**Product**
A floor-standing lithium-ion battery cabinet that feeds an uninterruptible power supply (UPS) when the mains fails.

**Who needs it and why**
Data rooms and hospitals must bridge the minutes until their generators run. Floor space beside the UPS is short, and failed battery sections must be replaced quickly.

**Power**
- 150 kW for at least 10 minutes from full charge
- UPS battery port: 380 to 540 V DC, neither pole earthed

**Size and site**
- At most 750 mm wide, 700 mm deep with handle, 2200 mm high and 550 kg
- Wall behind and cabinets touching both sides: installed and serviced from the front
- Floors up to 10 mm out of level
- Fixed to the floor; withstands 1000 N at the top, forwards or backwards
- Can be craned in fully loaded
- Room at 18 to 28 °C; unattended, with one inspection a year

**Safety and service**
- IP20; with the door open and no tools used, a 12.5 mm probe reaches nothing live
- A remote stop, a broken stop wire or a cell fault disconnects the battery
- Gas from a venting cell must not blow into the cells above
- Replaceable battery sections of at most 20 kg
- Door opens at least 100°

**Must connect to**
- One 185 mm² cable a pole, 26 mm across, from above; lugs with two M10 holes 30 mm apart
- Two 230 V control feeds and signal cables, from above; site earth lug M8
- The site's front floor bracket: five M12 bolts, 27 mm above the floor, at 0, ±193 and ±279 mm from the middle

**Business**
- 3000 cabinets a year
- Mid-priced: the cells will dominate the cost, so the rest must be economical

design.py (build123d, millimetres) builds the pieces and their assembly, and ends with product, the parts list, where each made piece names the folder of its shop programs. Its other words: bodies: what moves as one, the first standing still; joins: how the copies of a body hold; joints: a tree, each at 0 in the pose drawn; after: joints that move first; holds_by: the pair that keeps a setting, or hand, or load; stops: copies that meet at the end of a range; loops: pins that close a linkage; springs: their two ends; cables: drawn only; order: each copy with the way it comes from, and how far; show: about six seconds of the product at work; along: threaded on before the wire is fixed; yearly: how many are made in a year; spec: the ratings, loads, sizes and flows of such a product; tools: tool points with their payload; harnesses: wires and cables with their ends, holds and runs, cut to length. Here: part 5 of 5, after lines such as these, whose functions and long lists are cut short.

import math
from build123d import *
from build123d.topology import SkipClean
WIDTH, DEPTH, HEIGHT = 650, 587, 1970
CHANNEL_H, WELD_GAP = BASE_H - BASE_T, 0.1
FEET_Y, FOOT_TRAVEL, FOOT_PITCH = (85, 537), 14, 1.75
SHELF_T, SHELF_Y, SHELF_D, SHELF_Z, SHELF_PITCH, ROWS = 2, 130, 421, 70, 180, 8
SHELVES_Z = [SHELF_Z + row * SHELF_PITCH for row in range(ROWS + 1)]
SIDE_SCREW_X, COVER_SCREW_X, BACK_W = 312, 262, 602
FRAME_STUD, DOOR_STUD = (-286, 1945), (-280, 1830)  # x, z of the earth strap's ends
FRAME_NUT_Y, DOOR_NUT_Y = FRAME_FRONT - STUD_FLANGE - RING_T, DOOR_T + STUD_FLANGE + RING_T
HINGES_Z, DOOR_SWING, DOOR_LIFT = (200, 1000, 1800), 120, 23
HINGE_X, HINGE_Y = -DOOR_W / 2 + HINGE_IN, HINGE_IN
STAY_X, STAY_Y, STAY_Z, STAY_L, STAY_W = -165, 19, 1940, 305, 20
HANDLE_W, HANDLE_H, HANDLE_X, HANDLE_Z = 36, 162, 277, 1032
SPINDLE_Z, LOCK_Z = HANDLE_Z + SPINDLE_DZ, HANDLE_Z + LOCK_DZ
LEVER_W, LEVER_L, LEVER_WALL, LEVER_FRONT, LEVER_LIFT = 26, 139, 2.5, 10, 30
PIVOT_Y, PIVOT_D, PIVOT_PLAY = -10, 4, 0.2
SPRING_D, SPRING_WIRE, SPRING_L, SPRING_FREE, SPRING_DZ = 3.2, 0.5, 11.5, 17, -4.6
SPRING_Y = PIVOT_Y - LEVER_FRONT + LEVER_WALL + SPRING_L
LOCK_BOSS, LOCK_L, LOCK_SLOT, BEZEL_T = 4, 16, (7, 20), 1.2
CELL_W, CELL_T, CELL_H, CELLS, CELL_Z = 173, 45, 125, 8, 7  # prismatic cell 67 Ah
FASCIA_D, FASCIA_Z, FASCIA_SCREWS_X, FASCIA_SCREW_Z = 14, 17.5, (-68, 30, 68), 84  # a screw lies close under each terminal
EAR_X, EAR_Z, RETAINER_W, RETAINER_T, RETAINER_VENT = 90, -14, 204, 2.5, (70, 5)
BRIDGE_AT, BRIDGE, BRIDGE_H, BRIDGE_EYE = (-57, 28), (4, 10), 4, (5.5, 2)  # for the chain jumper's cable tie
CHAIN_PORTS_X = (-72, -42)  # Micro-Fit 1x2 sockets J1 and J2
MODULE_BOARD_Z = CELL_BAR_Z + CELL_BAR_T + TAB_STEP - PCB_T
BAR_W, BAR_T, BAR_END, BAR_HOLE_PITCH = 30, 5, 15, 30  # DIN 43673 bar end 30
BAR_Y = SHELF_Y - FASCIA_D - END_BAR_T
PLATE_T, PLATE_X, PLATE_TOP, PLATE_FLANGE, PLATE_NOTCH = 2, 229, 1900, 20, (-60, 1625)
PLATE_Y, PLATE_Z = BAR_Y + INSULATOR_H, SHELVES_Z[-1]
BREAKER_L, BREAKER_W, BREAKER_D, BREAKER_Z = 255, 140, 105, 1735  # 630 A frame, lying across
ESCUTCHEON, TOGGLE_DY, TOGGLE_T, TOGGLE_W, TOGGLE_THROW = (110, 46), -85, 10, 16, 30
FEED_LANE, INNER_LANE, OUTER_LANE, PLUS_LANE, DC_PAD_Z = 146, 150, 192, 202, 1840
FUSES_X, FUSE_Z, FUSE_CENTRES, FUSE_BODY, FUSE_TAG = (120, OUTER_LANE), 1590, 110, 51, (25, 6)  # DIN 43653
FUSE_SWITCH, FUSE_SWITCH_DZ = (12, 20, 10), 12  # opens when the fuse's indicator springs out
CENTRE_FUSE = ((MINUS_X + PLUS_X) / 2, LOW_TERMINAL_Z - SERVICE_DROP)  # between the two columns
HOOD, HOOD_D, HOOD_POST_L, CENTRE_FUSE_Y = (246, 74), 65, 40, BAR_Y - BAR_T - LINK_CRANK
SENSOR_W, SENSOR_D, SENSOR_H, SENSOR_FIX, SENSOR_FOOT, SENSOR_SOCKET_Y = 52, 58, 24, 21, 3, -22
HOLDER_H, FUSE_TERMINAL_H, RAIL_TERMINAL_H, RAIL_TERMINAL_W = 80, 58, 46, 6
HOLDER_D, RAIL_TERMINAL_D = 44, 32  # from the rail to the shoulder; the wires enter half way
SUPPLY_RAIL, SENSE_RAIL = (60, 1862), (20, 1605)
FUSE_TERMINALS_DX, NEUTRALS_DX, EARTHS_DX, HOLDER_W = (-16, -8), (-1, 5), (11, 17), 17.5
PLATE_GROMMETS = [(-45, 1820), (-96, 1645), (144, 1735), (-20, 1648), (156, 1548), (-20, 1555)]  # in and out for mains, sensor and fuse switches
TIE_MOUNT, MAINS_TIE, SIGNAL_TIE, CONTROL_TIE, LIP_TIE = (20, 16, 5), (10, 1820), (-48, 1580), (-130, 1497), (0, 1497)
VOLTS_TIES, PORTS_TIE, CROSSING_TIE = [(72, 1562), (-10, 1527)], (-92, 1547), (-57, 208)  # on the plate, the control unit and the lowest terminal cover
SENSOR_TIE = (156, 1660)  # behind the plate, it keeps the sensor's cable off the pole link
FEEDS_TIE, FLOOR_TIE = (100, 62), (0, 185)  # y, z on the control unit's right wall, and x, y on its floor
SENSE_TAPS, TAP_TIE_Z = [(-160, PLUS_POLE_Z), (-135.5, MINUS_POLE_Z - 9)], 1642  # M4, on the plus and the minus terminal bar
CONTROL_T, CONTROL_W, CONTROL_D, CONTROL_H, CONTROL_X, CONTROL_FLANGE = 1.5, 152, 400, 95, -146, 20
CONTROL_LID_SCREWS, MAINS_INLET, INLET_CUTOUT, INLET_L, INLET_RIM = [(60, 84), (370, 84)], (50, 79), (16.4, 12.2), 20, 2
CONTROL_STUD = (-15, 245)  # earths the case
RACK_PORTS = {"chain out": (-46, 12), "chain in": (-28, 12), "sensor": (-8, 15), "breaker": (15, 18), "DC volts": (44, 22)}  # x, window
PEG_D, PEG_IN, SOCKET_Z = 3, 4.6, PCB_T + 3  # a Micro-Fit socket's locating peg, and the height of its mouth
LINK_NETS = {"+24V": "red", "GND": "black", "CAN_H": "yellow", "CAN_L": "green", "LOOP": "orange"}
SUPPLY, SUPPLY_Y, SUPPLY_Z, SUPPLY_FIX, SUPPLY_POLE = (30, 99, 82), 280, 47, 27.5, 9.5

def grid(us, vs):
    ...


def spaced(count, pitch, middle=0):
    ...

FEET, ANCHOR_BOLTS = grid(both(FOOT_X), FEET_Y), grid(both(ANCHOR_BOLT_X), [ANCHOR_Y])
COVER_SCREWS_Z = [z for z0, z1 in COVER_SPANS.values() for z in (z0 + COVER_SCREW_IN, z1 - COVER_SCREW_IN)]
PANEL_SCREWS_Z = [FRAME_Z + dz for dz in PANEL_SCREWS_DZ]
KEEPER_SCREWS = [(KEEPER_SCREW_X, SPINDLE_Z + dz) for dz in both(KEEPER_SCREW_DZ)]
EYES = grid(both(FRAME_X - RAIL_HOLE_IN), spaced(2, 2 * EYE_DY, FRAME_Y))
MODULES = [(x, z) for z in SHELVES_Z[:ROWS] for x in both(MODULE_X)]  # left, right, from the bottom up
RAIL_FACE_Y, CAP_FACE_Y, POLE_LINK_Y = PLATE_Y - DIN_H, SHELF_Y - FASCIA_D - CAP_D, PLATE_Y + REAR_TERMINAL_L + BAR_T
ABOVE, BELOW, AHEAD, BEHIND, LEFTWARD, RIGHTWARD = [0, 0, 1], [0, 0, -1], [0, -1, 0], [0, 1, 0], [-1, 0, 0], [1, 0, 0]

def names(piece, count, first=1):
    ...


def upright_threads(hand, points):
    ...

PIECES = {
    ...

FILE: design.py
    **{name: {"bought": standard} for standard, pieces in {
        "ISO7380 M5x10": ("Keeper screw", "Module screw", "Control screw", "Fuse base screw"),
        "ISO7380 M6x12": ("Hinge screw", "Plate screw"),
        "ISO7045 M3x5": ("Board screw", "Supply screw"),
        "ISO7045 M4x8": ("Sensor screw", "Shield screw", "Rail screw", "Lid screw"),
        "ISO7045 M5x12": ("Fascia screw",), "ISO7045 M5x16": ("Case screw",), "ISO7045 M5x50": ("Breaker screw",),
        "TAPPING 2.9x9.5": ("Carrier screw",), "TAPPING 4.2x13": ("Clamp screw",),
        "ISO7040 M8": ("Earth nut",), "ISO7040 M6": ("Bonding nut",), "ISO10511 M4": ("Control earth nut",), "ISO7089 M8": ("Earth washer",),
        "ISO4032 M10": ("Lug nut",), "ISO7089 M10": ("Lug washer",),
        "CLINCH M4": ("Clinch nut M4",), "CLINCH M5": ("Clinch nut M5",), "CLINCH M6": ("Clinch nut M6",),
        "STUD M8x20": ("Earth stud",), "STUD M4x10": ("Control earth stud",), "STANDOFF M3x10": ("Board standoff",),
        "FOOT 16x8": ("Door buffer",), "DIN6799 9": ("Foot clip",),
    }.items() for name in pieces},
}
for piece_name, planned in {
    "Hinge upright": upright_threads(-1, grid([-COVER_SCREW_X], COVER_SCREWS_Z)),
    "Latch upright": upright_threads(1, grid([COVER_SCREW_X], COVER_SCREWS_Z) + KEEPER_SCREWS),
    "Rear upright": upright_threads(1, grid([COVER_SCREW_X], PANEL_SCREWS_Z)),
}.items():
    PIECES[piece_name]["threads"] = planned

LEFT_UPRIGHTS, RIGHT_UPRIGHTS = ["Hinge upright-1", "Rear upright-1"], ["Latch upright-1", "Rear upright-2"]
FRONT_UPRIGHTS, REAR_UPRIGHTS = zip(LEFT_UPRIGHTS, RIGHT_UPRIGHTS)
SUPPLY_DEVICES = ["End stop-1", *names("Fuse terminal", 2), *names("Rail terminal", 2), *names("Earth terminal", 2), "End stop-2"]
SENSE_DEVICES = ["End stop-3", *names("Sense fuse holder", 2), "End stop-4"]
LIFTING_PLATES, COUNT = names("Lifting plate", len(EYES)), len(MODULES)


def joined(how, copies, others):
    return [[a, b, how] for a in copies for b in others]


def paired(how, copies, others):
    return [[a, b, how] for a, b in zip(copies, others)]


def module_copies(m):
    """Gives the names of a piece's copies in module m, counted from 0."""
    return lambda piece, each=1: names(piece, each, m * each + 1)


def cover_of(m):
    return f"{('Left', 'Right')[m % 2]} terminal cover-{m // 2 + 1}"


def module_joins(m):
    own = module_copies(m)
    cells, bridges, tabs = own("Cell", CELLS), own("Cell bridge", CELLS - 1), own("Sense tab", CELLS + 1)
    return [*paired("weld", own("Minus end bar") + bridges, cells), *paired("weld", bridges + own("Plus end bar"), cells),  # laser welds
            *paired("weld", tabs, own("Minus end bar") + bridges + own("Plus end bar")),  # laser spots
            *joined("solder", tabs + own("Cell thermistor", 2), own("Module board")),
            *paired("glue", own("Cell thermistor", 2), [bridges[1], bridges[5]]),  # thermal adhesive
            *joined("overmould", own("Module fascia"), own("Terminal nut", 2)),
            *joined("weld", own("Cell strap", 4), own("End plate", 2)),  # laser seams with filler wire
            *paired("glue", own("End pad", 2), own("End plate", 2)),  # self-adhesive pads
            *paired("snap", own("Module lid") + [cover_of(m)], own("Module tray") + own("Module fascia"))]


JOINS = [
    # MIG seams
    *joined("weld", names("Base side", 2), ["Base front-1", "Base rear-1", "Base deck-1"]), *joined("weld", names("Base cap", 2), ["Base front-1"]),
    *joined("weld", ["Base front-1", "Base rear-1", *LEFT_UPRIGHTS, *RIGHT_UPRIGHTS], ["Base deck-1"]),
    *joined("weld", names("Shelf", ROWS + 1), LEFT_UPRIGHTS + RIGHT_UPRIGHTS),
    *joined("weld", names("Side rail", 3), LEFT_UPRIGHTS), *joined("weld", names("Side rail", 3, 4), RIGHT_UPRIGHTS),
    *joined("weld", ["Top rail-1", "Cable rail-1"], FRONT_UPRIGHTS), *joined("weld", ["Top rail-2", *names("Rear brace", 3)], REAR_UPRIGHTS),
    *paired("weld", names("Plate bracket", 4), sorted(FRONT_UPRIGHTS * 2)), *joined("weld", names("Hinge barrel", 3), ["Door-1"]),
    *paired("weld", LIFTING_PLATES * 2, ["Side rail-3"] * 2 + ["Side rail-6"] * 2 + LEFT_UPRIGHTS + RIGHT_UPRIGHTS),
    ["Stay bracket-1", "Top rail-1", "weld"], *paired("weld", names("Anchor plate", 2) * 2, ["Base deck-1"] * 2 + list(REAR_UPRIGHTS)),
    # spot, projection and stud welds
    *paired("weld", names("Shelf guide", ROWS), names("Shelf", ROWS)), ["Control front-1", "Control tray-1", "weld"],
    *joined("weld", ["Door mesh-1", "Door earth stud-1", "Stay track-1", *names("Door stiffener", 6)], ["Door-1"]),
    *paired("weld", names("Weld nut M12", 13), ["Base front-1"] * 5 + ["Base side-1"] * 2 + ["Base side-2"] * 2 + LIFTING_PLATES),
    *paired("weld", names("Weld nut M8", 3), ["Rear anchor-1"] * 2 + ["Top rail-1"]), ["Bonding stud-1", "Hinge upright-1", "weld"],
    # clinch parts and press fits
    *joined("press", names("Clinch nut M6", 6), ["Hinge upright-1"]), ["Earth stud-1", "Latch upright-1", "press"],
    *paired("press", names("Clinch nut M6", 4, 7), names("Plate bracket", 4)),
    *joined("press", names("Clinch nut M5", 3), ["Roof-1"]), *joined("press", names("Clinch nut M5", 2, 8), ["Base deck-1"]),
    *joined("press", names("Clinch nut M5", 4, 4) + names("Clinch nut M4", 10), ["Switchgear plate-1"]),
    *joined("press", names("Clinch nut M4", 4, 11) + names("Board standoff", 6) + ["Control earth stud-1"], ["Control tray-1"]),
    *paired("press", names("Hinge pin", 5), [*names("Hinge arm", 3), "Stay bracket-1", "Door stay-1"]),
    *paired("press", names("Hinge bush", 3), names("Hinge barrel", 3)),  # the door's weight on their flanges keeps them in
    ["Lever pin-1", "Handle spindle-1", "press"], ["Lock barrel-1", "Handle lever-1", "snap"],
    *paired("overmould", names("Insulator", 6) * 2, names("Insulator insert", 12)), *joined("overmould", ["Fuse base-1"], names("Fuse nut", 2)),
    ["Badge-1", "Door-1", "glue"], *joined("glue", names("Door buffer", 2), ["Side panel-2"]),
    *joined("snap", names("Power grommet", 2) + names("Feed grommet", 3), ["Gland plate-1"]),
    *joined("snap", names("Signal grommet", 4), ["Roof-1"]), ["Duct grommet-1", "Hinge upright-1", "snap"],
    *joined("snap", names("Plate grommet", 6), ["Switchgear plate-1"]), ["Mains inlet-1", "Control front-1", "snap"],
    *paired("glue", names("Tie mount", 13), ["Switchgear plate-1", "Switchgear plate-1", "Control front-1", f"Shelf-{ROWS + 1}", "Switchgear plate-1",
                                             "Control tray-1", "Control front-1", cover_of(0), "Control tray-1", *["Switchgear plate-1"] * 4]),
    *joined("snap", SUPPLY_DEVICES, ["DIN rail-1"]), *joined("snap", SENSE_DEVICES, ["DIN rail-2"]),
    *[join for m in range(COUNT) for join in module_joins(m)],
]


def put(copies, way=None, travel=30):
    copies = [copies] if isinstance(copies, str) else list(copies)
    return {"put": copies, "from": way, "travel": travel} if way else {"put": copies}


def group(name, first, *steps):
    return {"group": name, "steps": [put(first), *steps]}


def module_steps(m):  # cells and spacers are stacked by turns, in a press, and the nuts are moulded in
    own = module_copies(m)
    pads, plates, films, straps = own("End pad", 2), own("End plate", 2), own("Side film", 2), own("Cell strap", 4)
    screws, name = own("Case screw", 4), f"module {m + 1}"
    return [group(f"monitor {m + 1}", own("Module board"), put(own("Sense tab", CELLS + 1) + own("Cell thermistor", 2), ABOVE)),
            group(f"fascia {m + 1}", own("Module fascia"), put(own("Terminal nut", 2), AHEAD)),
            group(name, own("Cell", CELLS), put(own("Cell spacer", CELLS - 1), ABOVE, 130),
                  put(pads[0], AHEAD), put(pads[1], BEHIND), put(plates[0], AHEAD), put(plates[1], BEHIND),
                  put(films[0], LEFTWARD), put(films[1], RIGHTWARD), put(straps[:2], LEFTWARD, 40), put(straps[2:], RIGHTWARD, 40),
                  put(f"@fascia {m + 1}", AHEAD), put(own("Fascia screw", 3), AHEAD, 45),
                  put(own("Bar carrier"), ABOVE), put(own("Cell bridge", CELLS - 1) + own("Minus end bar"), ABOVE, 50), put(own("Plus end bar"), ABOVE, 50),
                  put(own("Module tray"), BELOW, 170), put(screws[:2], BELOW, 50),
                  put(f"@monitor {m + 1}", ABOVE), put(own("Carrier screw", 2), ABOVE),
                  put(own("Module lid"), ABOVE), put(screws[2:], ABOVE, 40)),
            put(f"@{name}", AHEAD, 560)]


def terminal_bolt(m, upward):
    """Module m's bolt for the link that leaves it upward, or downward."""
    return f"Terminal bolt-{2 * m + 1 + (m + upward) % 2}"


def link_steps(m):
    """The link from module m to the one above is bolted, and the upper one covered, before the next link is taken up."""
    return [put(f"Series link-{m + 1}", AHEAD, 120), put([terminal_bolt(m, True), terminal_bolt(m + 2, False)], AHEAD, 140), put(cover_of(m + 2), AHEAD, 130)]


ORDER = [
    # the frame gets its clinch parts, is welded, and then coated
    put(names("Base side", 2)), put(names("Weld nut M12", 4, 6), BELOW, 50),
    group("base front", "Base front-1", put(names("Weld nut M12", 5), BEHIND, 40), put(names("Base cap", 2), BEHIND, 40)), put("@base front", AHEAD),
    put("Base rear-1", ABOVE, 50), group("deck", "Base deck-1", put(names("Clinch nut M5", 2, 8), BELOW)),
    group("hinge post", "Hinge upright-1", put(names("Clinch nut M6", 6), BEHIND)), group("latch post", "Latch upright-1", put("Earth stud-1", RIGHTWARD, 110)),
    put("@deck", ABOVE), put("@hinge post", ABOVE), put("@latch post", ABOVE), put(REAR_UPRIGHTS, ABOVE), put(names("Anchor plate", 2), ABOVE),
    *[step for n in range(1, ROWS + 1) for step in (group(f"shelf {n}", f"Shelf-{n}", put(f"Shelf guide-{n}", ABOVE, 40)), put(f"@shelf {n}", AHEAD, 560))],
    put(f"Shelf-{ROWS + 1}", AHEAD, 560),
    *[group(f"eye seat {n}", plate, put(f"Weld nut M12-{9 + n}", BELOW)) for n, plate in enumerate(LIFTING_PLATES, 1)],
    group("left lifting rail", "Side rail-3", *[put(f"@eye seat {n}", RIGHTWARD, 50) for n in (1, 2)]),
    group("right lifting rail", "Side rail-6", *[put(f"@eye seat {n}", LEFTWARD, 50) for n in (3, 4)]),
    put(names("Side rail", 2), LEFTWARD, 50), put("@left lifting rail", LEFTWARD, 50),
    put(names("Side rail", 2, 4), RIGHTWARD, 50), put("@right lifting rail", RIGHTWARD, 50),
    *[step for n in range(1, 5) for step in (group(f"bracket {n}", f"Plate bracket-{n}", put(f"Clinch nut M6-{6 + n}", BEHIND)), put(f"@bracket {n}", AHEAD, 170))],
    group("front rail", "Top rail-1", put("Weld nut M8-3", BEHIND, 40)), put("@front rail", ABOVE, 70),
    put(["Top rail-2", "Cable rail-1"], ABOVE, 70), put(names("Rear brace", 3), BEHIND),
    put(["Bonding stud-1", "Stay bracket-1"], AHEAD, 50),
    # fittings
    put("Earth washer-1", LEFTWARD), put("Earth nut-1", LEFTWARD), put("Hinge pin-4", ABOVE, 40),
    put("Duct grommet-1", RIGHTWARD), put("Cable cleat-1", ABOVE, 50), put("Cleat bolt-1", BEHIND, 70),
    put(names("Levelling foot", 4), BELOW, 160), put(names("Foot clip", 2), LEFTWARD, 60), put(names("Foot clip", 2, 3), RIGHTWARD, 60),
    *[step for n in (1, 2, 3) for step in (group(f"hinge {n}", f"Hinge arm-{n}", put(f"Hinge pin-{n}", ABOVE)), put(f"@hinge {n}", AHEAD, 50))],
    put("Latch keeper-1", AHEAD, 50), put(names("Hinge screw", 6) + names("Keeper screw", 2), AHEAD, 50),
    put("Side panel-1", LEFTWARD), put("Side panel-2", RIGHTWARD), put("Back panel-1", BEHIND),
    put(names("Panel screw", 8) + names("Door buffer", 2), AHEAD, 50), put(names("Panel screw", 8, 9) + names("Shoulder screw", 8), BEHIND),
    # the anchor bolts go in from the front, through the empty lowest bay
    group("anchor", "Rear anchor-1", put(names("Weld nut M8", 2), BELOW, 40)), put("@anchor", BEHIND, 100),
    {"put": names("Anchor bolt", 2), "path": [[0, 0, 95], [0, -580, 0]]},
    # switchgear, built on the bench; inserts are moulded in, not pushed in
    *[group(f"insulator {n}", f"Insulator-{n}", put(f"Insulator insert-{n}", AHEAD), put(f"Insulator insert-{n + 6}", BEHIND)) for n in range(1, 7)],
    *[group(f"{pole} terminal", f"{pole.title()} terminal bar-1", put(names("Lug bolt", 2, n), AHEAD, 40), put(names("Lug washer", 2, n), BEHIND),
            put(names("Lug nut", 2, n), BEHIND)) for pole, n in (("plus", 1), ("minus", 3))],
    group("sensor", "Minus breaker bar-1", put("Current sensor-1", BELOW, 130)),
    group("switchgear", "Switchgear plate-1", put(names("Clinch nut M5", 4, 4) + names("Clinch nut M4", 10), BEHIND),
          *[put(f"@insulator {n}", AHEAD, 40) for n in range(1, 7)], put(names("Insulator bolt", 6), BEHIND, 40),
          put(names("DIN rail", 2) + names("Plate grommet", 6) + names("Tie mount", 2) + ["Tie mount-5"] + names("Tie mount", 3, 10), AHEAD, 50),
          put("Shield baffle-1", AHEAD, 50), put(names("Rail screw", 4) + names("Shield screw", 2, 7), AHEAD, 50),
          *[put(device, AHEAD, 80) for device in SUPPLY_DEVICES + SENSE_DEVICES],
          put(["Breaker case-1", "Breaker toggle-1"], AHEAD, 80), put(names("Breaker screw", 4), AHEAD, 150),
          put("Pole link-1", BEHIND), put("Tie mount-13", BEHIND), put(names("Breaker bolt", 2, 5), BEHIND, 40),
          put("Plus breaker bar-1", RIGHTWARD, 140), put("@sensor", RIGHTWARD, 140), put("@minus terminal", LEFTWARD, 140), put("@plus terminal", LEFTWARD, 140),
          put(names("Breaker bolt", 4) + names("Bar bolt", 2) + names("Sensor screw", 2) + names("Tap screw", 2), AHEAD, 150), put(names("Shield post", 4), AHEAD, 150)),
    put("@switchgear", AHEAD, 180), put(names("Plate screw", 4), AHEAD, 170),
    group("control unit", "Control tray-1", put("Control front-1", AHEAD), put([*names("Board standoff", 6), "Control earth stud-1"], BELOW, 40),
          put(names("Clinch nut M4", 2, 11), RIGHTWARD), put(names("Clinch nut M4", 2, 13), LEFTWARD),
          {"put": ["Rack board-1"], "path": [[0, 15, 0], [0, 0, 100]]}, put(names("Board spacer", 4) + names("Board screw", 2, 5), ABOVE, 100),
          {"put": ["System board-1"], "path": [[0, 15, 0], [0, 0, 100]]}, put(names("Board screw", 4), ABOVE, 100), put("Mains inlet-1", AHEAD),
          put("Tie mount-6", LEFTWARD), put("Tie mount-9", ABOVE, 100), put(names("Power supply", 2), ABOVE, 100),
          put("Control earth nut-1", ABOVE, 100), put("Control lid-1", ABOVE),
          put(names("Supply screw", 2) + names("Lid screw", 2), LEFTWARD), put(names("Supply screw", 2, 3) + names("Lid screw", 2, 3), RIGHTWARD)),
    put("@control unit", AHEAD, 540), put(names("Control screw", 2) + names("Tie mount", 2, 3) + ["Tie mount-7"], AHEAD, 140),
    group("roof", "Roof-1", put(names("Clinch nut M5", 3), BELOW)), put("@roof", ABOVE), put(names("Roof screw", 7) + names("Signal grommet", 4), ABOVE),
    # modules, from the bottom up
    *[step for m in range(COUNT) for step in module_steps(m)],
    put(names("Module retainer", COUNT), AHEAD, 140), put(names("Module screw", 2 * COUNT), AHEAD, 140),
    # the switchgear is bolted up and shielded while no two modules are linked
    *[step for bar, m in (("Plus main bar-1", COUNT - 2), ("Minus main bar-1", COUNT - 1)) for step in (put(bar, AHEAD, 120), put(terminal_bolt(m, True), AHEAD, 140))],
    *[step for n in (1, 2) for step in (put(f"Main fuse-{n}", AHEAD, 140), put(names("Fuse bolt", 2, 2 * n - 1), AHEAD, 140))],
    put("Pole barrier-1", AHEAD, 160), put(["Terminal shield-1", "Fuse shield-1"], AHEAD, 130), put(names("Shield screw", 4), AHEAD, 100),
    # each column is linked from the top down; the centre fuse closes the string last, with every terminal covered
    *[step for m in reversed(range(COUNT - 2)) for step in link_steps(m)],
    group("fuse base", "Fuse base-1", put(names("Fuse nut", 2), AHEAD)), put("@fuse base", AHEAD, 120),
    *[step for m, link in enumerate(("Left fuse link-1", "Right fuse link-1"))
      for step in (put(link, AHEAD, 120), put(terminal_bolt(m, False), AHEAD, 140), put(cover_of(m), AHEAD, 130))],
    {"put": names("Fuse base screw", 2), "path": [[0, 0, 15], [0, -80, 0]]},  # once the base is slid up to the links
    put("Tie mount-8", AHEAD, 100), put("Main fuse-3", AHEAD, 140), put(names("Centre fuse bolt", 2) + names("Hood post", 2), AHEAD, 140),
    put("Fuse hood-1", AHEAD, 100), put(names("Shield screw", 2, 5), AHEAD, 100),
    put(["Lower cover-1", "Middle cover-1", "Upper cover-1"], AHEAD, 60), put(names("Cover screw", 12), AHEAD, 50), put("Bonding nut-1", AHEAD, 40),
    # door; the earth strap goes under its two nuts last of all, with the door hung and open
    group("stay", "Door stay-1", put("Hinge pin-5", BELOW)),
    group("lever", "Handle spindle-1", put("Lever spring-1", AHEAD), put("Handle lever-1", AHEAD), put("Lever pin-1", RIGHTWARD)),
    group("door", "Door-1", put(["Door mesh-1", "Door earth stud-1", "Stay track-1", *names("Door stiffener", 6)], BEHIND, 40),
          {"put": names("Hinge barrel", 3), "path": [[14, 0, 0], [0, 40, 0]]}, {"put": names("Hinge bush", 3), "path": [[0, 0, -20], [0, 40, 0]]},
          put("Bonding nut-2", BEHIND, 40), put(["Badge-1", "Handle housing-1"], AHEAD), put("Handle clamp-1", BEHIND, 40), put(names("Clamp screw", 2), BEHIND, 40),
          put("@lever", AHEAD, 40), put("Latch cam-1", BEHIND), put("Cam washer-1", BEHIND), put("Cam screw-1", BEHIND),
          {**put(["Lock barrel-1", "Lock plug-1"], AHEAD, 40), "turn": {"at": [HANDLE_X, 0, LOCK_Z], "axis": BEHIND, "angle": 90}},
          {"put": ["@stay"], "path": [[0, 0, DOOR_LIFT], [0, 40, 0]]}),
    {"put": ["@door"], "path": [[0, 0, DOOR_LIFT], [0, -60, 0]]},
    # the stop bolt goes in from inside, through the roof's opening
    {"put": ["Lift stop bolt-1"], "path": [[0, 53, 0], [0, 0, 40]]},
    put("Gland plate-1", ABOVE), put(names("Roof screw", 6, 8) + names("Power grommet", 2) + names("Feed grommet", 3), ABOVE),
]


# ---------------------------------------------------------------- wiring
def end(on, by, at, out, **more):
    return {"on": on, "by": by, "at": list(at), "out": out, **more}


def inside(x, y, z):
    """A point of the control unit."""
    return [CONTROL_X + x, SHELF_Y + y, PLATE_Z + z]


def rack_port(name, out=AHEAD):
    return {"board": "Rack board-1", "ref": f"J{RACK_SOCKETS.index(name) + 1}", "out": out}


def module_port(m, ref):
    return {"board": f"Module board-{m + 1}", "ref": ref, "out": AHEAD}


def supply_screw(n, pole):
    """Poles 0 to 4 of a power supply: L, N, earth, minus, plus."""
    s = 2 * n - 3
    return end(f"Power supply-{n}", "ferrule", inside(s * (CONTROL_W / 2 - CONTROL_T - 14), SUPPLY_Y - SUPPLY[1] / 2 + 1, SUPPLY_Z + s * spaced(5, SUPPLY_POLE)[pole]), AHEAD)


def rail_mouth(copy, dx, h):
    return end(copy, "ferrule", [SUPPLY_RAIL[0] + dx, RAIL_FACE_Y - RAIL_TERMINAL_D / 2, SUPPLY_RAIL[1] - h / 2], BELOW)


def holder_mouth(n, s):
    return end(f"Sense fuse holder-{n}", "ferrule", [SENSE_RAIL[0] + s * HOLDER_H / 2, RAIL_FACE_Y - HOLDER_D / 2, SENSE_RAIL[1] + (1.5 - n) * HOLDER_W], [s, 0, 0])


def fuse_switch(n):
    """The two blades on main fuse n's indicator switch."""
    y, far = (FUSE_TAG[1] + FUSE_BODY + FUSE_SWITCH[2]) / 2, FUSE_SWITCH_DZ - FUSE_SWITCH[1] / 2
    if n == 3:
        return end("Main fuse-3", "spade 2.8", [CENTRE_FUSE[0] + far, CENTRE_FUSE_Y - y, CENTRE_FUSE[1]], LEFTWARD, row=ABOVE, pitch=6, after="Centre fuse bolt-1")
    return end(f"Main fuse-{n}", "spade 2.8", [FUSES_X[n - 1], BAR_Y - BAR_T - y, FUSE_Z + far], BELOW, row=RIGHTWARD, pitch=6, after="Fuse bolt-3")


def tie(n, place, y, along, bundle):
    return {"tie": f"Tie mount-{n}", "at": [place[0], y - TIE_MOUNT[2] - bundle / 2, place[1]], "along": along}


def behind_plate(into, out_of):
    """The way in through one grommet, along the plate's back and out through another."""
    (x0, z0), (x1, z1) = PLATE_GROMMETS[into], PLATE_GROMMETS[out_of]
    return [[x0, PLATE_Y - 6, z0], [x0, PLATE_Y + 12, z0], [(x0 + x1) / 2, PLATE_Y + 45, (z0 + z1) / 2], [x1, PLATE_Y + 12, z1], [x1, PLATE_Y - 6, z1]]


def jumper(n, a, b, way, holds=None):
    """A twisted pair of the isolated ring that links the modules."""
    return {"name": f"Chain {n}", "after": "Tie mount-8", "ends": {"a": {**a, "keyed": "label OUT"}, "b": {**b, "keyed": "label IN"}},
            "holds": holds or {}, "runs": [{"via": ["a", *way, "b"], "cover": "twisted"}],
            "wires": [["OUT_P>IN_P", "a.1", "b.1", "AWG24 white", 0.02], ["OUT_N>IN_N", "a.2", "b.2", "AWG24 blue", 0.02]]}


def chain_way(a, b):
    """The way and the hold of the jumper from module a to module b: tied to the upper one's fascia, or on its way across to the other column."""
    (x0, z0), (x1, z1) = [(MODULES[m][0] + dx, MODULES[m][1] + MODULE_BOARD_Z + SOCKET_Z) for m, dx in zip((a, b), reversed(CHAIN_PORTS_X))]
    if z0 == z1:
        return [121, [x0 + 25, 81, z0], "t", 121, [x1 - 25, 81, z1]], {"t": tie(8, CROSSING_TIE, CAP_FACE_Y, RIGHTWARD, 3)}
    upper = max(a, b)
    x, z = (u + v for u, v in zip(MODULES[upper], BRIDGE_AT))
    hold = {"tie": f"Module fascia-{upper + 1}", "at": [x, SHELF_Y - FASCIA_D - BRIDGE_H - 1.5, z], "along": ABOVE if z1 > z0 else BELOW}
    first, last = ([round(abs(port_z - z)) + 26, [port_x, 92, (3 * port_z + z) / 4]] for port_x, port_z in ((x0, z0), (x1, z1)))
    return [*first, "t", *last], {"t": hold}


MAINS_POLES = {"l1": ("L1", "brown"), "l2": ("L2", "black"), "n1": ("N1", "blue"), "n2": ("N2", "blue"), "e1": ("PE", "green-yellow"), "e2": ("PE", "green-yellow")}
RING = [*range(COUNT - 2, -1, -2), *range(1, COUNT, 2)]  # down the left column, up the right one
LIP_TIES = {f"lip {n}": {"tie": f"Shelf-{n + 1}", "at": [0, SHELF_Y - 2.5, SHELVES_Z[n] + EAR_Z], "along": ABOVE} for n in range(1, ROWS)}  # between the columns
RACK_SOCKETS = [*RACK_PORTS, "feed 1", "feed 2", "link"]
HARNESSES = [
    jumper(1, rack_port("chain out"), module_port(RING[0], "J1"), [90, inside(-46, -40, -10)]),
    *[jumper(n, module_port(a, "J2"), module_port(b, "J1"), *chain_way(a, b)) for n, (a, b) in enumerate(zip(RING, RING[1:]), 2)],
    jumper(COUNT + 1, module_port(RING[-1], "J2"), rack_port("chain in"), [105, [55, 98, 1488], "t2", 135, "t1", 75, inside(-20, -25, 0)],
           {"t1": tie(3, CONTROL_TIE, SHELF_Y - CONTROL_T, LEFTWARD, 3), "t2": tie(4, LIP_TIE, SHELF_Y, LEFTWARD, 3)}),
    {"name": "Switchgear signals", "after": "Control screw-1",
     "ends": {"rs": rack_port("sensor"), "rb": rack_port("breaker"),
              "sensor": end("Current sensor-1", "Micro-Fit 2x2", [OUTER_LANE - SENSOR_W / 2, PLATE_Y + SENSOR_SOCKET_Y, BREAKER_Z], LEFTWARD, row=ABOVE, after="Current sensor-1"),
              "breaker": end("Breaker case-1", "lead", [SIGNAL_TIE[0], PLATE_Y - 15, BREAKER_Z - BREAKER_W / 2], BELOW, row=RIGHTWARD, pitch=2),
              **{f"f{n}": fuse_switch(n) for n in (1, 2, 3)}},
     "holds": {"t": tie(2, SIGNAL_TIE, PLATE_Y, BELOW, 5.5), "ports": tie(7, PORTS_TIE, SHELF_Y - CONTROL_T, LEFTWARD, 8), **LIP_TIES,
               "back": {"tie": "Tie mount-13", "at": [SENSOR_TIE[0], PLATE_Y + PLATE_T + TIE_MOUNT[2] + 2.2, SENSOR_TIE[1]], "along": BELOW},
               "y": {"at": [PLATE_GROMMETS[4][0], 95, PLATE_GROMMETS[4][1]], "along": BEHIND}},
     "runs": [{"via": ["sensor", 125, *behind_plate(2, 3)[:2], "back", 335, [130, 170, 1615], [50, 185, 1615], *behind_plate(2, 3)[3:], [-38, 130, 1625], "t"], "cover": "sleeve"},
              ["breaker", 90, "t"], ["t", 72, [-58, 123, 1555], "ports"], ["ports", 110, [-135, 92, 1543], "rs"], ["ports", 85, [-122, 95, 1543], "rb"],
              ["f1", 60, "y"], ["f2", 60, "y"], {"via": ["y", 370, *behind_plate(4, 5), [-45, 124, 1543], "ports"], "cover": "sleeve"},
              {"via": ["f3", 195, [20, 65, 140], [3, 100, 151], [0, 116, 152], *[step for hold in LIP_TIES for step in (hold, SHELF_PITCH + 1)][:-1],
                       300, [0, 118, 1470], [-8, 117, 1505], [-40, 120, 1537], "ports"], "cover": "sleeve"}],
     "wires": [*[[net, f"rs.{n}", f"sensor.{n}", f"AWG22 {colour}", 0.02] for n, (net, colour) in
                 enumerate((("+5V", "red"), ("GND", "black"), ("I_OUT", "yellow"), ("I_REF", "white")), 1)],
               *[[net, f"rb.{n}", f"breaker.{n}", f"AWG22 {colour}", 0.2] for n, (net, colour) in
                 enumerate((("LOOP", "orange"), ("COIL", "violet"), ("AUX", "grey"), ("GND", "black")), 1)],
               *[[net, a, b, "AWG22 600 V white", 0.01] for net, a, b in (("FUSES", "rb.5", "f1.1"), ("FUSE_LINK", "f1.2", "f2.1"), ("CENTRE", "f2.2", "rb.6"),
                                                                          ("CENTRE", "rb.7", "f3.1"), ("GND", "f3.2", "rb.8"))]]},
    *[{"name": f"{pole} tap", "after": "Tap screw-1",
       "ends": {"bar": end(f"{pole} terminal bar-1", "ring M4", [x, BAR_Y - BAR_T, z], out, row=AHEAD), "fuse": holder_mouth(n, -1)},
       "holds": {"t": tie(12 - n, (x, TAP_TIE_Z), PLATE_Y, BELOW, 4)}, "runs": [{"via": ["bar", *way, "fuse"], "cover": "sleeve"}],
       "wires": [[net, "bar.1", "fuse.1", f"0.75 mm2 600 V {colour}", 0.01]]}
      for pole, net, colour, n, (x, z), out, way in (
          ("Plus", "DC_P", "red", 2, SENSE_TAPS[0], ABOVE, [115, [-160, 122, 1718], [-160, 138, 1690], "t", 165, [-130, 120, 1615], [-70, 116, 1608]]),
          ("Minus", "DC_N", "blue", 1, SENSE_TAPS[1], BELOW, [135, [-137, 136, 1715], "t", 130, [-110, 125, 1624], [-65, 116, 1620]]))],
    {"name": "DC volts", "after": "Control screw-1",
     "ends": {"rack": rack_port("DC volts"), "p": holder_mouth(2, 1), "n": holder_mouth(1, 1)},
     "holds": {"t": tie(5, VOLTS_TIES[0], PLATE_Y, BELOW, 5.5), "low": tie(12, VOLTS_TIES[1], PLATE_Y, LEFTWARD, 5.5)},
     "runs": [["p", 48, "t"], ["n", 70, [78, 128, 1600], "t"], {"via": ["t", 110, [55, 133, 1531], "low", 145, [-50, 122, 1525], [-80, 85, 1526], "rack"], "cover": "sleeve"}],
     "wires": [["DC_P", "p.1", "rack.5", "0.75 mm2 600 V red", 0.01], ["DC_N", "n.1", "rack.8", "0.75 mm2 600 V blue", 0.01]]},
    {"name": "Mains", "after": "Control screw-1",
     "ends": {**{f"l{n}": rail_mouth(f"Fuse terminal-{n}", dx, FUSE_TERMINAL_H) for n, dx in enumerate(FUSE_TERMINALS_DX, 1)},
              **{f"n{n}": rail_mouth(f"Rail terminal-{n}", dx, RAIL_TERMINAL_H) for n, dx in enumerate(NEUTRALS_DX, 1)},
              **{f"e{n}": rail_mouth(f"Earth terminal-{n}", dx, RAIL_TERMINAL_H) for n, dx in enumerate(EARTHS_DX, 1)},
              "unit": end("Mains inlet-1", "Mini-Fit 2x3", inside(MAINS_INLET[0], -CONTROL_T - INLET_RIM, MAINS_INLET[1]), AHEAD, row=RIGHTWARD, fitted_in_place=True)},
     "holds": {"t": tie(1, MAINS_TIE, PLATE_Y, LEFTWARD, 7)},
     "runs": [*[[pole, length, "t"] for pole, length in zip(MAINS_POLES, (46, 56, 64, 72, 78, 84))],
              {"via": ["t", 435, [-25, 124, 1820], *behind_plate(0, 1), [-96, 100, 1640], [-96, 86, 1612], "unit"], "cover": "sleeve"}],
     "wires": [[net, f"{pole}.1", f"unit.{n}", f"0.75 mm2 {colour}", 0.6] for n, (pole, (net, colour)) in enumerate(MAINS_POLES.items(), 1)]},
    {"name": "Supply feeds", "after": "Power supply-1",
     "ends": {"inlet": end("Mains inlet-1", "lead", inside(MAINS_INLET[0], INLET_L, MAINS_INLET[1]), BEHIND, row=RIGHTWARD, pitch=2.6),
              "case": end("Control tray-1", "ring M4", inside(*CONTROL_STUD, CONTROL_T), AHEAD, row=ABOVE),
              **{f"{pole}{n}": supply_screw(n, i) for n in (1, 2) for i, pole in enumerate("lne")}},
     "holds": {"t": {"tie": "Tie mount-6", "at": inside(CONTROL_W / 2 - CONTROL_T - TIE_MOUNT[2] - 3.7, *FEEDS_TIE), "along": BEHIND},
               "floor": {"tie": "Tie mount-9", "at": inside(*FLOOR_TIE, CONTROL_T + TIE_MOUNT[2] + 2.5), "along": LEFTWARD}},
     "runs": [{"via": ["inlet", 90, "t"], "cover": "sleeve"}, ["t", 140, inside(50, 170, 35), "floor"],
              *[["floor", 105, f"{pole}1"] for pole in "ln"], *[["t", 135, f"{pole}2"] for pole in "lne"],
              ["floor", 65, "case"], ["case", 125, inside(-35, 195, 25), "e1"]],
     "wires": [*[[net, f"inlet.{n}", "case.1" if pole == "e1" else f"{pole}.1", f"0.75 mm2 {colour}", 0.6] for n, (pole, (net, colour)) in enumerate(MAINS_POLES.items(), 1)],
               ["PE", "case.1", "e1.1", "0.75 mm2 green-yellow", 0.6]]},
    *[{"name": f"24 V feed {n}", "after": "Power supply-1",
       "ends": {"rack": rack_port(f"feed {n}", BEHIND), "minus": supply_screw(n, 3), "plus": supply_screw(n, 4)},
       "runs": [["rack", length, "minus"], ["rack", length, "plus"]],
       "wires": [[f"+24V_{n}", "plus.1", "rack.1", "0.75 mm2 red", 2.2], ["GND", "minus.1", "rack.3", "0.75 mm2 black", 2.2]]} for n, length in ((1, 80), (2, 95))],
    {"name": "Board link", "after": "Power supply-1",
     "ends": {"rack": rack_port("link", ABOVE), "system": {"board": "System board-1", "ref": "J4"}},
     "runs": [["rack", 55, "system"]],
     "wires": [[net, f"rack.{n}", f"system.{n}", f"AWG22 {colour}", 0.5] for n, (net, colour) in enumerate(LINK_NETS.items(), 1)]},
    {"name": "Door earth strap", "after": "Cover screw-1",
     "ends": {"frame": end("Bonding stud-1", "ring M6", [FRAME_STUD[0], FRAME_NUT_Y, FRAME_STUD[1]], [1, 0, -2], row=BEHIND),
              "door": end("Door earth stud-1", "ring M6", [DOOR_STUD[0], DOOR_NUT_Y, DOOR_STUD[1]], [1, 0, 2], row=AHEAD)},
     "runs": [["frame", 165, [-232, 27, 1888], [-255, 20, 1860], "door"]], "wires": [["PE", "frame.1", "door.1", "6 mm2 flex green-yellow"]]},
]

UNLOCKED, LIFTED = {"key": 90}, {"key": 90, "lever": LEVER_LIFT}
FOOT_TURN = 360 * FOOT_TRAVEL / FOOT_PITCH
product = {
    "name": "Lithium-ion UPS battery cabinet",
    "yearly": 3000,
    "pieces": PIECES,
    "bodies": {
        "cabinet": ["Base front-1"],
        "door": ["Door-1", "Door mesh-1", *names("Door stiffener", 6), *names("Hinge barrel", 3), *names("Hinge bush", 3), "Badge-1",
                 "Door earth stud-1", "Bonding nut-2", "Handle housing-1", "Handle clamp-1", *names("Clamp screw", 2), "Stay track-1"],
        "stay": ["Door stay-1", "Hinge pin-5"],
        "spindle": ["Handle spindle-1", "Lever pin-1", "Lever spring-1", "Latch cam-1", "Cam washer-1", "Cam screw-1"],
        "lever": ["Handle lever-1", "Lock barrel-1"],
        "plug": ["Lock plug-1"],
        "toggle": ["Breaker toggle-1"],
        **{f"foot {n}": [f"Levelling foot-{n}", f"Foot clip-{n}"] for n in range(1, 5)},
    },
    "joins": JOINS,
    "joints": [
        {"name": "door", "type": "hinge", "on": "cabinet", "moves": "door", "at": [HINGE_X, HINGE_Y, HINGES_Z[1]], "axis": BELOW,
         "range": [0, DOOR_SWING], "after": {**LIFTED, "latch": 90}, "holds_by": "hand"},  # only when open, it lifts off its pins with the stay
        {"name": "stay", "type": "hinge", "on": "cabinet", "moves": "stay", "at": [STAY_X, STAY_Y, STAY_Z], "axis": BELOW},
        {"name": "latch", "type": "hinge", "on": "door", "moves": "spindle", "at": [HANDLE_X, 0, SPINDLE_Z], "axis": BEHIND,
         "range": [0, 90], "after": {"lever": LEVER_LIFT}, "holds_by": "hand"},  # shut, the lever in its dish holds it
        {"name": "lever", "type": "hinge", "on": "spindle", "moves": "lever", "at": [HANDLE_X, PIVOT_Y, SPINDLE_Z], "axis": LEFTWARD,
         "range": [0, LEVER_LIFT], "after": UNLOCKED},
        {"name": "key", "type": "hinge", "on": "lever", "moves": "plug", "at": [HANDLE_X, PIVOT_Y, LOCK_Z], "axis": BEHIND,
         "range": [0, 90], "holds_by": ["Lock barrel-1", "Lock plug-1"]},
        {"name": "breaker", "type": "hinge", "on": "cabinet", "moves": "toggle", "at": [0, PLATE_Y + TOGGLE_DY, BREAKER_Z], "axis": BELOW,
         "range": [0, TOGGLE_THROW], "holds_by": ["Breaker case-1", "Breaker toggle-1"]},
        *[{"name": f"foot {n}", "type": "screw", "on": "cabinet", "moves": f"foot {n}", "at": [x, y, CHANNEL_H], "axis": BELOW, "pitch": FOOT_PITCH,
           "range": [0, FOOT_TURN]} for n, (x, y) in enumerate(FEET, 1)],
    ],
    "loops": [{"between": ["door", "stay"], "type": "slot", "at": [STAY_X + STAY_L, STAY_Y, STAY_Z], "axis": BELOW, "along": RIGHTWARD}],
    "stops": [
        {"joint": "door", "at": 0, "between": ["Door-1", "Door buffer-1"]},
        {"joint": "door", "at": DOOR_SWING, "between": ["Stay track-1", "Hinge pin-5"]},
        *[{"joint": "latch", "at": at, "between": ["Latch cam-1", "Handle housing-1"]} for at in (0, 90)],
        *[{"joint": "lever", "at": at, "between": ["Handle lever-1", "Handle housing-1"]} for at in (0, LEVER_LIFT)],
        *[{"joint": "breaker", "at": at, "between": ["Breaker toggle-1", "Breaker case-1"]} for at in (0, TOGGLE_THROW)],
        *[{"joint": f"foot {n}", "at": FOOT_TURN, "between": [f"Foot clip-{n}", "Base deck-1"]} for n in range(1, 5)],
    ],
    "springs": [{"copy": "Lever spring-1", "from": ["spindle", [HANDLE_X, SPRING_Y, SPINDLE_Z + SPRING_DZ]],
                 "to": ["lever", [HANDLE_X, SPRING_Y - SPRING_L, SPINDLE_Z + SPRING_DZ]]}],

    # Supplies and what they feed:
    #   string, 486 V DC 450 A: cells, links, a 500 A fuse in its middle and one at each end, breaker (two poles in plus, one in minus), terminal bars, site cables through the M32 holes;
    #   the UPS precharges its own DC link, and the breaker cannot be closed until the rack board finds the link at the string's voltage
    #   two feeds from the UPS (output and bypass), 230 V 0.6 A each: supply rail, 2 A fuses, 0.75 mm2 behind the plate to the two power supplies
    #   24 V DC 2.2 A from each supply: 0.75 mm2 to the rack board (diode-coupled, each one watched), and on to the system board
    #   undervoltage release 24 V 0.2 A: through the remote stop's break contact and two transistors of the rack board, all in series;
    #   the breaker opens on a cell fault, the stop, a hung controller, a broken wire, a pulled plug or the loss of both feeds
    #   release, auxiliary switch and the three fuses' switches: 0.34 mm2 to the rack board's "breaker" port
    #   current sensor 5 V 20 mA: 4 x 0.34 mm2 to its "sensor" port
    #   voltage of the DC terminals: sleeved 0.75 mm2 through 1 A fuses to its "DC volts" port; the string's own is the sum of its cells
    #   module boards, 30 V from their own cells: a ring of twisted pairs from its "chain out" to its "chain in" port
    #   remote stop button, rack bus and signals to the UPS: site cables down the hinge upright to the system board's ports
    "cables": [],
    "harnesses": HARNESSES,
    "order": ORDER,
    "show": [{"move": {"key": 90}, "seconds": 0.6}, {"move": {"lever": LEVER_LIFT}, "seconds": 0.5}, {"move": {"latch": 90}, "seconds": 0.7},
             {"move": {"door": DOOR_SWING}, "seconds": 1.8}, {"move": {"breaker": TOGGLE_THROW}, "seconds": 0.7}, {"move": {"door": 0}, "seconds": 1.4},
             {"move": {"latch": 0}, "seconds": 0.4}, {"move": {"lever": 0}, "seconds": 0.3}, {"move": {"key": 0}, "seconds": 0.3}],
    "spec": {
        "size": [WIDTH, DEPTH + LEVER_FRONT - PIVOT_Y + BEZEL_T, HEIGHT],
        "grams": 470000,
        "volts": 486, "amps": 450, "ka": 9, "watts_lost": 40, "cooling": "AN", "ip": 20,  # losses on float charge
        "mates": [["Plus terminal bar-1", "bar end 30"], ["Minus terminal bar-1", "bar end 30"], ["DIN rail-1", "DIN rail"],
                  ["Sense fuse holder-1", "DIN foot"], ["Gland plate-1", "gland hole M32"], ["Gland plate-1", "gland hole M20"], ["Earth stud-1", "stud M8"]],
        "loads": [{"on": "Lifting plate-1", "newtons": 2300, "way": ABOVE}],  # the full cabinet, hanging on two of its four eye bolts
        "swap": {"pull": AHEAD, "grip": "Module fascia-1", "release": "screws", "live": False, "tools": True},
    },
}
